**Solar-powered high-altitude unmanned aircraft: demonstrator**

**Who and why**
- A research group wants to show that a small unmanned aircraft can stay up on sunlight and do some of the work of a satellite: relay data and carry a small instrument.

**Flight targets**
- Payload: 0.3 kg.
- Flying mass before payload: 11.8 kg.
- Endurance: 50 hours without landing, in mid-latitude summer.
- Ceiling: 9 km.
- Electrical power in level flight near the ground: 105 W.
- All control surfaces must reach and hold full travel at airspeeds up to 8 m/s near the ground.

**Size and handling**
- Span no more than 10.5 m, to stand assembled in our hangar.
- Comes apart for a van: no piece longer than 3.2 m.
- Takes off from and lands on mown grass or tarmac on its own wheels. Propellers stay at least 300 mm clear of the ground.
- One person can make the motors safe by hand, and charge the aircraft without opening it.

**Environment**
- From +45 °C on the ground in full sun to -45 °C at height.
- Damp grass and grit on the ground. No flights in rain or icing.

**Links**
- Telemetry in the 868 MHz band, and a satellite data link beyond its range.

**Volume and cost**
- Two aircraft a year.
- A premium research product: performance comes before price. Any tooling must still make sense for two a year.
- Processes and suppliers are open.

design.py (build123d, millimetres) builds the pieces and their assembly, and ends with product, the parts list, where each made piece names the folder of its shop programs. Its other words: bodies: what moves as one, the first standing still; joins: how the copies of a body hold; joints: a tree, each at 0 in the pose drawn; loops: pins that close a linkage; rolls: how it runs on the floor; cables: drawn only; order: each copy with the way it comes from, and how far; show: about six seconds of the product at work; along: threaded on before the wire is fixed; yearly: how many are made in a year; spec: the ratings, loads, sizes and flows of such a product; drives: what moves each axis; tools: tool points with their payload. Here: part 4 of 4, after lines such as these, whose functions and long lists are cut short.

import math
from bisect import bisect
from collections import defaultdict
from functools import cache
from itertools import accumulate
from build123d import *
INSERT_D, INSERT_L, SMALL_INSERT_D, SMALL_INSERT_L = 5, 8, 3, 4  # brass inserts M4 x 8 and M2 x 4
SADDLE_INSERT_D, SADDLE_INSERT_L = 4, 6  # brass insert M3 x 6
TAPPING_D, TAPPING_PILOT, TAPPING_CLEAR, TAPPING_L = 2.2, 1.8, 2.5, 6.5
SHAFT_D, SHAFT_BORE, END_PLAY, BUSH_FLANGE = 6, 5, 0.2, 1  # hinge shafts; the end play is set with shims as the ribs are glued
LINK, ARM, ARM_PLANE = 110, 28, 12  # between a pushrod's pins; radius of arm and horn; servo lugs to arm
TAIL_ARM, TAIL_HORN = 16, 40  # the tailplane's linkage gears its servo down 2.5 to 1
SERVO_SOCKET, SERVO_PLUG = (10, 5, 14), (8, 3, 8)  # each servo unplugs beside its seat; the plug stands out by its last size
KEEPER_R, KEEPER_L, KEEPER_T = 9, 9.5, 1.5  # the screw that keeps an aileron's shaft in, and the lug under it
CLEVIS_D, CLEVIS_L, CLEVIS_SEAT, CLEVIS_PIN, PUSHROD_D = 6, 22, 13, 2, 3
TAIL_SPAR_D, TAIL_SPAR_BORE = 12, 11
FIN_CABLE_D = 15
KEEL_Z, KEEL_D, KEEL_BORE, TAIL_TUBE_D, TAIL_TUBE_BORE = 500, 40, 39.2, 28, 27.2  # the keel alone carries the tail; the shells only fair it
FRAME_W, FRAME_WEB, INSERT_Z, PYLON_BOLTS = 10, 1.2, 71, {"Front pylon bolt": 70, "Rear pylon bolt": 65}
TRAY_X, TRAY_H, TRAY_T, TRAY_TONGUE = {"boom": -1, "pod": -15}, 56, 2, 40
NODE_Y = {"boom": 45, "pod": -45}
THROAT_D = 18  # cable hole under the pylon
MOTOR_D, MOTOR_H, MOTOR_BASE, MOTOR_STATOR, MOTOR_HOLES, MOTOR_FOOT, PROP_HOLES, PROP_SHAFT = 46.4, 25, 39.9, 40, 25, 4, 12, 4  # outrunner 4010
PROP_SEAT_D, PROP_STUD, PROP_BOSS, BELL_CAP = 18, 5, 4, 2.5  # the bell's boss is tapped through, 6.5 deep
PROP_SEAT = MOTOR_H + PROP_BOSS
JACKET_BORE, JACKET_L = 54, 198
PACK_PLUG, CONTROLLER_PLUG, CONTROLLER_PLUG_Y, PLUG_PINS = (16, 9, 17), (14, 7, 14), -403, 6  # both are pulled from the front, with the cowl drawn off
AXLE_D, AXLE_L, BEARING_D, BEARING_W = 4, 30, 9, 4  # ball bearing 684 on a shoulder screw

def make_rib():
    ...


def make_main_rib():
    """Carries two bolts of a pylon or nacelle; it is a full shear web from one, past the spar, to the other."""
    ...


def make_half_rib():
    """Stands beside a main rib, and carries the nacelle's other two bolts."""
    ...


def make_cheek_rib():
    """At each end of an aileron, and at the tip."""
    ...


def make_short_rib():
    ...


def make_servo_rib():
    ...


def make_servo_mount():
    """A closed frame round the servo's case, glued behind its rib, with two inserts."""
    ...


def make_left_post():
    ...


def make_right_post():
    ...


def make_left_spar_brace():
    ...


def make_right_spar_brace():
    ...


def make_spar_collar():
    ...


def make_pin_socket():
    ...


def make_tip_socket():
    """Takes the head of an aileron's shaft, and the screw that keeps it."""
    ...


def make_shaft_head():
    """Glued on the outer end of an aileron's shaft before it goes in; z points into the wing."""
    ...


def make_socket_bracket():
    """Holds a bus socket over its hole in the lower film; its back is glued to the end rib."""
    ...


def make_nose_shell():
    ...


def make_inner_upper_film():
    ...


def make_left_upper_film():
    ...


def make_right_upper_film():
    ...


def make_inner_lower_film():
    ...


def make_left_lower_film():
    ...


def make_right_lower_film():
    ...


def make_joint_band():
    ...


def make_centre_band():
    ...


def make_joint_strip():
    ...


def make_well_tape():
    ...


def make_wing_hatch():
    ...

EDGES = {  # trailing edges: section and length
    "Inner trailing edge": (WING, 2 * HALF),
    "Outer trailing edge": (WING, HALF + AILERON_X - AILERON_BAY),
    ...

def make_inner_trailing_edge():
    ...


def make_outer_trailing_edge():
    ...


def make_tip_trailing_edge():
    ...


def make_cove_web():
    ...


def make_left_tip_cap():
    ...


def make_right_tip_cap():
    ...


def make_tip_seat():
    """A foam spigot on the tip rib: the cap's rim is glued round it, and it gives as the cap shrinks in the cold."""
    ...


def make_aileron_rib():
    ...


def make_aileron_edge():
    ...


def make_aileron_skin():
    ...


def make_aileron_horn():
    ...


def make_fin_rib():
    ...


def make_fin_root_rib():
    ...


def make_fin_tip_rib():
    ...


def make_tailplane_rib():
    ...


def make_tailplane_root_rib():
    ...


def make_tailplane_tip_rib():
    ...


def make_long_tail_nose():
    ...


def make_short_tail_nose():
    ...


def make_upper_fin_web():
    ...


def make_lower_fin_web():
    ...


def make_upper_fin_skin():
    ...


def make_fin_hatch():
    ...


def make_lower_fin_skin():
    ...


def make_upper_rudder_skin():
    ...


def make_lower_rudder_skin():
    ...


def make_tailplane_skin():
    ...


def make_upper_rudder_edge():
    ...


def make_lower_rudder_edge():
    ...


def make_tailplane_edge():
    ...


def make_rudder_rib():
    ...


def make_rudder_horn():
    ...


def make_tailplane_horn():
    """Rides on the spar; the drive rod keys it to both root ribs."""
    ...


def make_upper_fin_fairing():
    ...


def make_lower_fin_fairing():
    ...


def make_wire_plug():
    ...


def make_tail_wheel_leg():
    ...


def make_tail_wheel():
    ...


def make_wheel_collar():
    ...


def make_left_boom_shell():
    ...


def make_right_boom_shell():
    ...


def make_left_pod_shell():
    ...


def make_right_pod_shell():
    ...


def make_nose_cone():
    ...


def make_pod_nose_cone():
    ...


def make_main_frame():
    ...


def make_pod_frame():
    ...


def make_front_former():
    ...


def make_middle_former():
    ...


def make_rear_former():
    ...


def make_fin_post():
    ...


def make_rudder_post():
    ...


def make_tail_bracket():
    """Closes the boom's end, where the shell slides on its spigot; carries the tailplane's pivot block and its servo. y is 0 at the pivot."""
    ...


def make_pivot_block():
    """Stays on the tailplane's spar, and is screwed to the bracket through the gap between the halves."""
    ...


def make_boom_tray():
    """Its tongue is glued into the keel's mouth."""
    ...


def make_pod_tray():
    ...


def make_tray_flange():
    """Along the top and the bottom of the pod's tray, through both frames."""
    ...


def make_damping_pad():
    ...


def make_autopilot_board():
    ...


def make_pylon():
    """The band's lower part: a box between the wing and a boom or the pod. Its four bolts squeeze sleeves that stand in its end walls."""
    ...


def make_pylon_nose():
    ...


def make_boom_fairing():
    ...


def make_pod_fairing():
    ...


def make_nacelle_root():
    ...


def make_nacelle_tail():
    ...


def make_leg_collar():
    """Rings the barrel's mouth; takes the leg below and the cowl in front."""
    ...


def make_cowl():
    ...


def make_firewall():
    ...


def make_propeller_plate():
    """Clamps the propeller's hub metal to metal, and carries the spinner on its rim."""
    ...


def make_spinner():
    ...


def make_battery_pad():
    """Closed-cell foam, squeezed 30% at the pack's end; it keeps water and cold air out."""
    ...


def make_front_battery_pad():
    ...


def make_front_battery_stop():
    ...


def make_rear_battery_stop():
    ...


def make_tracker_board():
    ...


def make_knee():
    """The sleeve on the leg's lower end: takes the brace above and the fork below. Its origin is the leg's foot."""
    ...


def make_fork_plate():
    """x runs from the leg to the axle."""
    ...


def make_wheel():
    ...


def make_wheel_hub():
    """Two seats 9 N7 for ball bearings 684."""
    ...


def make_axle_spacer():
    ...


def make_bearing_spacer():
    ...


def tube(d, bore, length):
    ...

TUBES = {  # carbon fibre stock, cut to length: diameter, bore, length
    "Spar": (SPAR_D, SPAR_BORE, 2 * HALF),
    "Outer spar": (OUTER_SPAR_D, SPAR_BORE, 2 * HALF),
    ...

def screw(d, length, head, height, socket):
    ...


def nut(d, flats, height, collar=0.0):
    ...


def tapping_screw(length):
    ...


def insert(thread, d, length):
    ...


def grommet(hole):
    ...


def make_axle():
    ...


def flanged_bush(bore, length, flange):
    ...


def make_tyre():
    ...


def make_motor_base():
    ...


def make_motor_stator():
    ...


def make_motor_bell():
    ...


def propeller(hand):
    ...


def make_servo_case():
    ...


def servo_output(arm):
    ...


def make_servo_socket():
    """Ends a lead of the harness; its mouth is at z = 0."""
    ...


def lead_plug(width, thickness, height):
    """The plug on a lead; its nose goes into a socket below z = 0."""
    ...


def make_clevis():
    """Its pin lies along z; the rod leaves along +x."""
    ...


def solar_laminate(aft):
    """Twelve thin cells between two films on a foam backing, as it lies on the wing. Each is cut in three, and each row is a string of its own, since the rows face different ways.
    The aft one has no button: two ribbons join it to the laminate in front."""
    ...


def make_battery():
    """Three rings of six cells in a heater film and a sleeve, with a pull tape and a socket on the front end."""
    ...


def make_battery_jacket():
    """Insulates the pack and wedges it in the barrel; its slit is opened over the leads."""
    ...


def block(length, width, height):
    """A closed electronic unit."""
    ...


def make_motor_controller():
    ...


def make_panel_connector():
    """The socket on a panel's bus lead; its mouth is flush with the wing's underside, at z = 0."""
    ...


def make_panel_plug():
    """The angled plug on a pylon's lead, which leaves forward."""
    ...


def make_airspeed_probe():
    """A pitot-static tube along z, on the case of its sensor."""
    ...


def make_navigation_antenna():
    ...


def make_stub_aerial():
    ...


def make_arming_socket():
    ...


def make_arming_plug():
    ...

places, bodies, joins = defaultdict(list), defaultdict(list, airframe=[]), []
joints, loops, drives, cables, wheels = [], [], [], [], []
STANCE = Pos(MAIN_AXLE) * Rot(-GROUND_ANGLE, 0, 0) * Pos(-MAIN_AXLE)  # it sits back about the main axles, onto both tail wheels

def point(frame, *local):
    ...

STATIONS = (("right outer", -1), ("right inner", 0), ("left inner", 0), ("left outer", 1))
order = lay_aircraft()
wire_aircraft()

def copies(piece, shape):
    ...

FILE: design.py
if __name__ == "__main__":
    assembly = Compound(children=[
        *copies("Outer spar", tube(*TUBES["Outer spar"])),  # Outer spar
        *copies("Spar", tube(*TUBES["Spar"])),  # Spar
        *copies("Rib", make_rib()),  # Rib
        *copies("Main rib", make_main_rib()),  # Main rib
        *copies("Half rib", make_half_rib()),  # Half rib
        *copies("Cheek rib", make_cheek_rib()),  # Cheek rib
        *copies("Spar collar", make_spar_collar()),  # Spar collar
        *copies("Pin socket", make_pin_socket()),  # Pin socket
        *copies("Tip socket", make_tip_socket()),  # Tip socket
        *copies("Socket bracket", make_socket_bracket()),  # Socket bracket
        *copies("Short rib", make_short_rib()),  # Short rib
        *copies("Servo rib", make_servo_rib()),  # Servo rib
        *copies("Cove web", make_cove_web()),  # Cove web
        *copies("Aileron rib", make_aileron_rib()),  # Aileron rib
        *copies("Aileron edge", make_aileron_edge()),  # Aileron edge
        *copies("Aileron skin", make_aileron_skin()),  # Aileron skin
        *copies("Aileron horn", make_aileron_horn()),  # Aileron horn
        *copies("Aileron shaft", tube(*TUBES["Aileron shaft"])),  # Aileron shaft
        *copies("Shaft head", make_shaft_head()),  # Shaft head
        *copies("Servo mount", make_servo_mount()),  # Servo mount
        *copies("Servo case", make_servo_case()),  # Servo case
        *copies("Servo output", servo_output(ARM)),  # Servo output
        *copies("Short servo output", servo_output(TAIL_ARM)),  # Short servo output
        *copies("Servo socket", make_servo_socket()),  # Servo socket
        *copies("Servo plug", lead_plug(*SERVO_PLUG)),  # Servo plug
        *copies("Servo screw", screw(2, 6, 3.8, 2, 1.5)),  # Servo screw
        *copies("Pushrod", tube(*TUBES["Pushrod"])),  # Pushrod
        *copies("Clevis", make_clevis()),  # Clevis
        *copies("Clevis pin", tube(CLEVIS_PIN, 0, CLEVIS_D)),  # Clevis pin
        *copies("Hinge bush", flanged_bush(SHAFT_D, 4, 12)),  # Hinge bush
        *copies("Outer trailing edge", make_outer_trailing_edge()),  # Outer trailing edge
        *copies("Tip trailing edge", make_tip_trailing_edge()),  # Tip trailing edge
        *copies("Right post", make_right_post()),  # Right post
        *copies("Left post", make_left_post()),  # Left post
        *copies("Right spar brace", make_right_spar_brace()),  # Right spar brace
        *copies("Left spar brace", make_left_spar_brace()),  # Left spar brace
        *copies("Panel connector", make_panel_connector()),  # Panel connector
        *copies("Panel plug", make_panel_plug()),  # Panel plug
        *copies("Nose shell", make_nose_shell()),  # Nose shell
        *copies("Right upper film", make_right_upper_film()),  # Right upper film
        *copies("Right lower film", make_right_lower_film()),  # Right lower film
        *copies("Wing hatch", make_wing_hatch()),  # Wing hatch
        *copies("Tip seat", make_tip_seat()),  # Tip seat
        *copies("Right tip cap", make_right_tip_cap()),  # Right tip cap
        *copies("Nacelle root", make_nacelle_root()),  # Nacelle root
        *copies("Nacelle tail", make_nacelle_tail()),  # Nacelle tail
        *copies("Leg collar", make_leg_collar()),  # Leg collar
        *copies("Cowl", make_cowl()),  # Cowl
        *copies("Barrel", tube(*TUBES["Barrel"])),  # Barrel
        *copies("Insert", insert(4, INSERT_D, INSERT_L)),  # Insert
        *copies("Nacelle bolt", screw(4, 16, 7, 4, 3)),  # Nacelle bolt
        *copies("Tracker board", make_tracker_board()),  # Tracker board
        *copies("Tapping screw", tapping_screw(TAPPING_L)),  # Tapping screw
        *copies("Keeper screw", tapping_screw(KEEPER_L)),  # Keeper screw
        *copies("Battery", make_battery()),  # Battery
        *copies("Battery jacket", make_battery_jacket()),  # Battery jacket
        *copies("Pack plug", lead_plug(*PACK_PLUG)),  # Pack plug
        *copies("Front battery stop", make_front_battery_stop()),  # Front battery stop
        *copies("Rear battery stop", make_rear_battery_stop()),  # Rear battery stop
        *copies("Battery pad", make_battery_pad()),  # Battery pad
        *copies("Front battery pad", make_front_battery_pad()),  # Front battery pad
        *copies("Arming socket", make_arming_socket()),  # Arming socket
        *copies("Arming plug", make_arming_plug()),  # Arming plug
        *copies("Firewall", make_firewall()),  # Firewall
        *copies("Motor base", make_motor_base()),  # Motor base
        *copies("Motor stator", make_motor_stator()),  # Motor stator
        *copies("Motor screw", screw(3, 6, 5.5, 3, 2.5)),  # Motor screw
        *copies("Motor controller", make_motor_controller()),  # Motor controller
        *copies("Controller plug", lead_plug(*CONTROLLER_PLUG)),  # Controller plug
        *copies("Motor bell", make_motor_bell()),  # Motor bell
        *copies("Right propeller", propeller(-1)),  # Right propeller
        *copies("Spinner", make_spinner()),  # Spinner
        *copies("Propeller plate", make_propeller_plate()),  # Propeller plate
        *copies("Propeller screw", screw(3, 16, 5.5, 3, 2.5)),  # Propeller screw
        *copies("Leg", tube(*TUBES["Leg"])),  # Leg
        *copies("Brace", tube(*TUBES["Brace"])),  # Brace
        *copies("Knee", make_knee()),  # Knee
        *copies("Fork plate", make_fork_plate()),  # Fork plate
        *copies("Fork screw", screw(3, 35, 5.5, 3, 2.5)),  # Fork screw
        *copies("Lock nut", nut(3, 5.5, 2.4, 1.6)),  # Lock nut
        *copies("Axle", make_axle()),  # Axle
        *copies("Axle spacer", make_axle_spacer()),  # Axle spacer
        *copies("Wheel", make_wheel()),  # Wheel
        *copies("Wheel hub", make_wheel_hub()),  # Wheel hub
        *copies("Tyre", make_tyre()),  # Tyre
        *copies("Bearing outer ring", tube(BEARING_D, 6, BEARING_W)),  # Bearing outer ring
        *copies("Bearing inner ring", tube(5.6, AXLE_D, BEARING_W)),  # Bearing inner ring
        *copies("Bearing spacer", make_bearing_spacer()),  # Bearing spacer
        *copies("Joiner", tube(*TUBES["Joiner"])),  # Joiner
        *copies("Incidence pin", tube(*TUBES["Incidence pin"])),  # Incidence pin
        *copies("Inner trailing edge", make_inner_trailing_edge()),  # Inner trailing edge
        *copies("Inner upper film", make_inner_upper_film()),  # Inner upper film
        *copies("Inner lower film", make_inner_lower_film()),  # Inner lower film
        *copies("Left propeller", propeller(1)),  # Left propeller
        *copies("Left upper film", make_left_upper_film()),  # Left upper film
        *copies("Left lower film", make_left_lower_film()),  # Left lower film
        *copies("Solar laminate", solar_laminate(False)),  # Solar laminate
        *copies("Aft laminate", solar_laminate(True)),  # Aft laminate
        *copies("Well tape", make_well_tape()),  # Well tape
        *copies("Left tip cap", make_left_tip_cap()),  # Left tip cap
        *copies("Joint strip", make_joint_strip()),  # Joint strip
        *copies("Joint band", make_joint_band()),  # Joint band
        *copies("Main frame", make_main_frame()),  # Main frame
        *copies("Boom tray", make_boom_tray()),  # Boom tray
        *copies("Damping pad", make_damping_pad()),  # Damping pad
        *copies("Autopilot board", make_autopilot_board()),  # Autopilot board
        *copies("Right boom shell", make_right_boom_shell()),  # Right boom shell
        *copies("Left boom shell", make_left_boom_shell()),  # Left boom shell
        *copies("Pylon", make_pylon()),  # Pylon
        *copies("Pylon nose", make_pylon_nose()),  # Pylon nose
        *copies("Boom fairing", make_boom_fairing()),  # Boom fairing
        *copies("Nose cone", make_nose_cone()),  # Nose cone
        *copies("Front pylon bolt", screw(4, PYLON_BOLTS["Front pylon bolt"], 7, 4, 3)),  # Front pylon bolt
        *copies("Rear pylon bolt", screw(4, PYLON_BOLTS["Rear pylon bolt"], 7, 4, 3)),  # Rear pylon bolt
        *copies("Harness grommet", grommet(THROAT_D)),  # Harness grommet
        *copies("Keel tube", tube(*TUBES["Keel tube"])),  # Keel tube
        *copies("Front former", make_front_former()),  # Front former
        *copies("Middle former", make_middle_former()),  # Middle former
        *copies("Rear former", make_rear_former()),  # Rear former
        *copies("Fin post", make_fin_post()),  # Fin post
        *copies("Rudder post", make_rudder_post()),  # Rudder post
        *copies("Tail tube", tube(*TUBES["Tail tube"])),  # Tail tube
        *copies("Tail bracket", make_tail_bracket()),  # Tail bracket
        *copies("Pivot block", make_pivot_block()),  # Pivot block
        *copies("Saddle insert", insert(3, SADDLE_INSERT_D, SADDLE_INSERT_L)),  # Saddle insert
        *copies("Saddle screw", screw(3, 8, 5.5, 3, 2.5)),  # Saddle screw
        *copies("Pivot bush", flanged_bush(TAIL_SPAR_D, 9, 20)),  # Pivot bush
        *copies("Tailplane spar", tube(*TUBES["Tailplane spar"])),  # Tailplane spar
        *copies("Tailplane horn", make_tailplane_horn()),  # Tailplane horn
        *copies("Drive rod", tube(*TUBES["Drive rod"])),  # Drive rod
        *copies("Tailplane root rib", make_tailplane_root_rib()),  # Tailplane root rib
        *copies("Tailplane tip rib", make_tailplane_tip_rib()),  # Tailplane tip rib
        *copies("Tailplane rib", make_tailplane_rib()),  # Tailplane rib
        *copies("Long tail nose", make_long_tail_nose()),  # Long tail nose
        *copies("Tailplane edge", make_tailplane_edge()),  # Tailplane edge
        *copies("Tailplane skin", make_tailplane_skin()),  # Tailplane skin
        *copies("Lead grommet", grommet(FIN_CABLE_D)),  # Lead grommet
        *copies("Fin spar", tube(*TUBES["Fin spar"])),  # Fin spar
        *copies("Rudder shaft", tube(*TUBES["Rudder shaft"])),  # Rudder shaft
        *copies("Upper fin fairing", make_upper_fin_fairing()),  # Upper fin fairing
        *copies("Fin root rib", make_fin_root_rib()),  # Fin root rib
        *copies("Fin tip rib", make_fin_tip_rib()),  # Fin tip rib
        *copies("Fin rib", make_fin_rib()),  # Fin rib
        *copies("Upper fin web", make_upper_fin_web()),  # Upper fin web
        *copies("Upper fin skin", make_upper_fin_skin()),  # Upper fin skin
        *copies("Rudder rib", make_rudder_rib()),  # Rudder rib
        *copies("Rudder horn", make_rudder_horn()),  # Rudder horn
        *copies("Fin hatch", make_fin_hatch()),  # Fin hatch
        *copies("Servo insert", insert(2, SMALL_INSERT_D, SMALL_INSERT_L)),  # Servo insert
        *copies("Upper rudder edge", make_upper_rudder_edge()),  # Upper rudder edge
        *copies("Upper rudder skin", make_upper_rudder_skin()),  # Upper rudder skin
        *copies("Lower fin fairing", make_lower_fin_fairing()),  # Lower fin fairing
        *copies("Short tail nose", make_short_tail_nose()),  # Short tail nose
        *copies("Lower fin web", make_lower_fin_web()),  # Lower fin web
        *copies("Lower fin skin", make_lower_fin_skin()),  # Lower fin skin
        *copies("Lower rudder edge", make_lower_rudder_edge()),  # Lower rudder edge
        *copies("Lower rudder skin", make_lower_rudder_skin()),  # Lower rudder skin
        *copies("Wire plug", make_wire_plug()),  # Wire plug
        *copies("Tail wheel leg", make_tail_wheel_leg()),  # Tail wheel leg
        *copies("Wheel collar", make_wheel_collar()),  # Wheel collar
        *copies("Tail wheel", make_tail_wheel()),  # Tail wheel
        *copies("Centre band", make_centre_band()),  # Centre band
        *copies("Pod tray", make_pod_tray()),  # Pod tray
        *copies("Tray flange", make_tray_flange()),  # Tray flange
        *copies("Pod frame", make_pod_frame()),  # Pod frame
        *copies("Pod nose cone", make_pod_nose_cone()),  # Pod nose cone
        *copies("Airspeed probe", make_airspeed_probe()),  # Airspeed probe
        *copies("Right pod shell", make_right_pod_shell()),  # Right pod shell
        *copies("Left pod shell", make_left_pod_shell()),  # Left pod shell
        *copies("Pod fairing", make_pod_fairing()),  # Pod fairing
        *copies("Radio modem", block(56, 30, 12)),  # Radio modem
        *copies("Navigation receiver", block(40, 30, 9)),  # Navigation receiver
        *copies("Satellite modem", block(45, 40, 13)),  # Satellite modem
        *copies("Stub aerial", make_stub_aerial()),  # Stub aerial
        *copies("Mast", tube(*TUBES["Mast"])),  # Mast
        *copies("Navigation antenna", make_navigation_antenna()),  # Navigation antenna
    ])


def made(material, finish, *names, **more):
    return {name: {"folder": name.lower().replace(" ", "_"), "material": material, "finish": finish, **more} for name in names}


def bought(name, material, finish, grams, **more):
    return {"bought": name, "material": material, "finish": finish, "grams": grams, **more}


def carbon(d, bore, length):
    size = f"tube {d:g} x {bore:g}" if bore else f"rod {d:g}"
    return bought(f"carbon fibre {size}, {length:g} long", "carbon fibre", "#1b1e22 plastic", round(1.55e-3 * math.pi / 4 * (d * d - bore * bore) * length, 1))


def tapped(d, pitch, centres, top, bottom):
    return [{"male": False, "d": d, "pitch": pitch, "from": [x, y, top], "to": [x, y, bottom]} for x, y in centres]


def cross(pitch):
    return [(pitch / 2, 0), (-pitch / 2, 0), (0, pitch / 2), (0, -pitch / 2)]


WHITE, GREY, DARK = "#e4eaee plastic", "#868b8c plastic", "#1b1e22 plastic"
MOTOR, SERVO = "brushless outrunner motor, stator 40 x 10, 370 KV, shaft 4, with a propeller boss tapped 4 x M3", "digital wing servo 30 x 10, metal gears 250:1, ball raced, 0.6 N m, 5 V, with arm"

product = {
    "name": "Solar high-altitude aircraft",
    "yearly": 2,
    "pieces": {
        **made("plywood", "plywood", "Rib", "Main rib", "Half rib", "Cheek rib", "Short rib", "Servo rib", "Cove web", "Fin rib", "Fin root rib", "Tailplane rib", "Front former", "Middle former", "Rear former", "Boom tray", "Pod tray", "Tray flange", "Front battery stop", "Rear battery stop"),
        **made("plywood", "white paint", "Aileron rib", "Rudder rib", "Fin tip rib", "Tailplane root rib", "Tailplane tip rib", "Upper fin web", "Lower fin web"),
        **made("plywood", "black paint", "Aileron horn", "Rudder horn", "Tailplane horn"),
        **made("spruce", "spruce", *EDGES),
        **made("PET", WHITE, "Nose shell", "Long tail nose", "Short tail nose", "Inner upper film", "Left upper film", "Right upper film", "Joint band", "Centre band", "Well tape", "Fin hatch", "Pylon nose", "Boom fairing", "Pod fairing"),
        **made("PET", WHITE, "Upper fin skin", "Lower fin skin", "Upper rudder skin", "Lower rudder skin", flexible=True),
        **made("PET", GREY, "Inner lower film", "Left lower film", "Right lower film", "Joint strip", "Wing hatch"),
        **made("PET", GREY, "Aileron skin", "Tailplane skin", flexible=True),
        **made("PC", WHITE, "Left boom shell", "Right boom shell", "Left pod shell", "Right pod shell"),
        **made("PC", DARK, "Left tip cap", "Right tip cap"),
        **made("PA12", WHITE, "Left post", "Right post", "Nose cone", "Pod nose cone", "Main frame", "Pod frame", "Pylon", "Fin post", "Rudder post", "Upper fin fairing", "Lower fin fairing", "Wire plug", "Spar collar", "Pin socket"),
        **made("PA12", WHITE, "Tip socket", "Shaft head", "Servo mount", "Socket bracket", "Left spar brace", "Right spar brace"),
        **made("PA12", DARK, "Nacelle root", "Nacelle tail", "Leg collar", "Cowl", "Spinner", "Knee", "Wheel", "Tail bracket", "Pivot block"),
        **made("aluminium 6061-T6", "aluminium", "Firewall", "Propeller plate", "Wheel hub", "Axle spacer", "Bearing spacer", "Wheel collar"),
        **made("aluminium 7075-T6", "aluminium", "Fork plate"),
        **made("PA6", "dark grey plastic", "Tail wheel"),
        **made("stainless spring steel 301", "stainless steel", "Tail wheel leg"),
        **made("foam", "dark grey foam", "Front battery pad", "Battery pad", "Damping pad", "Tip seat"),
        **made("FR4", "green plastic", "Autopilot board", "Tracker board"),
        **{name: carbon(*sizes) for name, sizes in TUBES.items()},
        "Solar laminate": bought("flexible solar laminate 545 x 391, 12 silicon cells 125 x 125 x 0.1 cut in thirds, three rows in parallel, 20%, 7 V 37 W, with bypass diode and two pads at the rear edge", "silicon in polyester on foam", "#173a6b plastic", 64),  # cells 43.7 g, films 14.7, foam 3.2, ribbons and diode 2.4
        "Aft laminate": bought("flexible solar laminate 545 x 391, of the same 12 cells, 7 V 37 W, with bypass diode and two ribbons at the front edge", "silicon in polyester on foam", "#173a6b plastic", 64),
        "Battery": bought("lithium-ion battery pack 6S3P 18650, 21.6 V 10.2 Ah, with protection and balancing board, thermistor, 12 W heater film and socket", "lithium-ion cells", "blue plastic", 890),
        "Battery jacket": bought(f"polyethylene foam pipe insulation {JACKET_BORE} x 13, slit, {JACKET_L} long", "foam", "dark grey foam", 16),
        "Pack plug": bought("keyed plug, 2 power and 4 signal pins, 30 V 15 A", "PA6", "yellow plastic", 2.5),
        "Controller plug": bought("keyed plug, 2 power and 2 signal pins, 30 V 15 A", "PA6", "yellow plastic", 2),
        "Motor base": bought(MOTOR, "aluminium 7075", "black anodised", 16.5, threads=tapped(3, 0.5, cross(MOTOR_HOLES), 0, MOTOR_FOOT)),
        "Motor stator": bought(MOTOR, "copper on silicon steel", "copper", 49.6),
        "Motor bell": bought(MOTOR, "aluminium and steel", "black anodised", 54.4, threads=tapped(3, 0.5, cross(PROP_HOLES), PROP_SEAT, MOTOR_H - BELL_CAP)),
        "Motor controller": bought("sensorless brushless speed controller 6S, 30 A, with a current limit and socket, potted", "electronics", "black plastic", 22),
        "Left propeller": bought("carbon propeller 15 x 12 in, clockwise", "carbon fibre", "#4a4340 plastic", 22),
        "Right propeller": bought("carbon propeller 15 x 12 in, anticlockwise", "carbon fibre", "#4a4340 plastic", 22),
        "Servo case": bought(SERVO, "aluminium", "black anodised", 20),
        "Servo output": bought(SERVO, "aluminium", "black anodised", 2),
        "Short servo output": bought(SERVO, "aluminium", "black anodised", 1.5),
        "Servo socket": bought("keyed servo socket, 3 pins, 3 A", "PA6", "black plastic", 0.6),
        "Servo plug": bought("keyed servo plug, 3 pins, 3 A", "PA6", "black plastic", 0.4),
        "Clevis": bought("clevis for a 3 mm pushrod and a 2 mm pin", "aluminium", "aluminium", 1.4),
        "Hinge bush": bought("flanged plain bush 6 x 8 x 4, flange 12, plastic", "filled pa6 with solid lubricant", "dark grey plastic", 0.22),
        "Pivot bush": bought("flanged plain bush 12 x 14 x 9, flange 20, plastic", "filled pa6 with solid lubricant", "dark grey plastic", 0.75),
        "Tyre": bought("sponge rubber tyre ring 130 x 20", "foam rubber", "black rubber", 28),
        "Axle": bought("shoulder screw 4 x 30, M3, stainless", "stainless steel", "stainless steel", 4.2, threads=[{"male": True, "d": 3, "pitch": 0.5, "from": [0, 0, 0], "to": [0, 0, -7]}]),
        "Panel connector": bought("keyed panel socket, 5 pins, 30 V 3 A", "PA6", "black plastic", 2.5),
        "Panel plug": bought("keyed angled plug, 5 pins, 30 V 3 A", "PA6", "black plastic", 3.5),
        "Airspeed probe": bought("pitot-static tube 4 x 58 on a differential pressure sensor, 125 Pa, I2C, 3.3 V", "aluminium and electronics", "aluminium", 7),
        "Radio modem": bought("telemetry radio modem 868 MHz, 5 V 1 W", "electronics", "aluminium", 22),
        "Navigation receiver": bought("satellite navigation receiver with magnetometer, 5 V", "electronics", "aluminium", 14),
        "Satellite modem": bought("satellite data modem with its antenna, 5 V 1.5 W", "electronics", "aluminium", 36),
        "Navigation antenna": bought("helix navigation antenna 20 x 16", "ABS", "grey plastic", 7),
        "Stub aerial": bought("stub aerial 868 MHz, bulkhead mount", "ABS", "dark grey plastic", 6),
        "Arming socket": bought("keyed arming and charging socket, 3 pins, 30 V 15 A, panel mount", "PA6", "black plastic", 2),
        "Arming plug": bought("arming plug, 2 pins bridged, 30 V 15 A", "PA6", "black plastic", 1.5),
        "Harness grommet": bought("rubber grommet for thin sheet, 18 x 15", "rubber", "black rubber", 0.9),
        "Lead grommet": bought("rubber grommet for thin sheet, 15 x 12", "rubber", "black rubber", 0.7),
        "Bearing outer ring": {"bought": "BEARING 684"},  # the sealed type, 684-2RS, for wet grass and grit
        "Bearing inner ring": {"bought": "BEARING 684"},
        "Clevis pin": {"bought": "ISO2338 2x6"},
        # Screws in metal threads go in with thread locker; the nuts below have nylon inserts.
        "Servo screw": {"bought": "ISO4762 M2x6"},
        "Saddle screw": {"bought": "ISO4762 M3x8"},
        "Fork screw": {"bought": "ISO4762 M3x35"},
        "Lock nut": {"bought": "ISO10511 M3"},
        "Motor screw": {"bought": "ISO4762 M3x6"},
        "Propeller screw": {"bought": "ISO4762 M3x16"},  # 5.5 in the bell, through metal and carbon only
        "Nacelle bolt": {"bought": "ISO4762 M4x16"},
        **{bolt: {"bought": f"ISO4762 M4x{length}"} for bolt, length in PYLON_BOLTS.items()},
        "Insert": {"bought": f"INSERT M4x{INSERT_L}"},
        "Saddle insert": {"bought": f"INSERT M3x{SADDLE_INSERT_L}"},
        "Servo insert": {"bought": f"INSERT M2x{SMALL_INSERT_L}"},
        "Tapping screw": {"bought": f"TAPPING {TAPPING_D}x{TAPPING_L}"},
        "Keeper screw": {"bought": f"TAPPING {TAPPING_D}x{KEEPER_L}"},
    },
    "bodies": dict(bodies),
    "joins": joins,
    "joints": joints,
    "loops": loops,
    "drives": drives,
    "tools": [{"on": "Pod tray-1", "at": list(point(STANCE, TRAY_X["pod"] - 10, NODE_Y["pod"], KEEL_Z)), "payload_kg": 0.3}],  # on the tray's free face; the load is an estimate
    "rolls": {"along": [0, -1, 0], "wheels": wheels},
    # Solar rail: five laminates in series on each panel, 35 V 5.3 A, by two twin leads to that panel's tracker, which is rated at 200 W.
    # The aft laminate's ribbons are soldered to the pads of the one in front, under clear tape; on the other laminates a link joins the two pads.
    # Battery rail: one pack in each nacelle, 21.6 V, charged by its tracker at up to 7 A, while the rest of the tracker's 9 A feeds motor, heater and bus; a comparator stops the charge at 25.4 V, and a suppressor diode clamps the rail.
    # The plug in the nacelle's side breaks the pack's plus lead; with it pulled, a 25.2 V ground charger goes into the same socket.
    # Heater: 21.6 V 12 W on each pack, fused and switched by its tracker, which reads the pack's thermistor through the same lead and charges only above 0 C.
    # Logic rail: each tracker's controller, gate driver and servo supply draw through diodes from its pack, its cells or the bus, so it starts again with a flat pack.
    # A 15 A fuse and the arming switch feed the motor controller, whose limit is set to 16 A in the windings: 0.4 N m, and 10 A from the pack.
    # Motors: three phase leads from each controller; supply and throttle leads from the tracker, by one plug in the cowl; sensorless, braked electrically, no fans.
    # Bus: 21.6 V 2 A through a diode and fuse on each tracker, the CAN pair (240 ohm on each tracker) and the arming line; it runs tracker, panel connector, autopilot, panel connector, tracker.
    # Servo rails: 5 V 3 A from a converter on each board. The outer trackers drive the ailerons, the boom autopilots the rudders and tailplanes (1 A peak each); each servo has a plug beside it.
    # Sensors: gyros, accelerometers and barometer on each autopilot; radio, navigation receiver and satellite modem on the pod's first three ports; the payload on the fourth, 5 V 1 A and data, by its own lead; the airspeed probe on its air data port, 3.3 V.
    # The air data port is a plug of another series than the 5 V ports, so that no lead fits both.
    # Wire: fluoropolymer, without jackets. Power leads 2 x AWG 18, 5.4 m; phases AWG 18, 0.8 m; solar leads 2 x AWG 22, 10.3 m; bus 2 x AWG 24 and 3 x AWG 28, 12.4 m; others 3 or 4 x AWG 26, 18 m: 0.45 kg in all.
    # The booms carry the same board as the pod, and leave its third and fourth ports, its air data port and its arming socket empty.
    # Stop: pulling the pod's plug drops the arming line, which opens all four motor switches and leaves the servos live.
    "cables": cables,
    "order": order,
    "show": [
        {"move": {"left aileron": -25, "right aileron": 6, "left rudder": 22, "right rudder": 22, "left tailplane": 14, "right tailplane": -12}, "seconds": 1.2},
        {"move": {"left aileron": 19, "right aileron": -38, "left rudder": -22, "right rudder": -22, "left tailplane": -12, "right tailplane": 14}, "seconds": 1.4},
        {"move": {"left aileron": -4, "right aileron": -17, "left rudder": 0, "right rudder": 0, "left tailplane": 2, "right tailplane": 2,
                  **{f"{title} propeller": 720 * (1 if k > 1 else -1) for k, (title, _) in enumerate(STATIONS)}}, "seconds": 1.2},
        {"move": {"roll": 2000, "left tailplane": -8, "right tailplane": -8, **{f"{title} propeller": 3600 * (1 if k > 1 else -1) for k, (title, _) in enumerate(STATIONS)}}, "seconds": 2.4, "steady": True},
    ],
    "spec": {"grams": 11800, "size": [9500, None, None], "volts": 21.6, "watts": 105, "run_hours": 50},
}
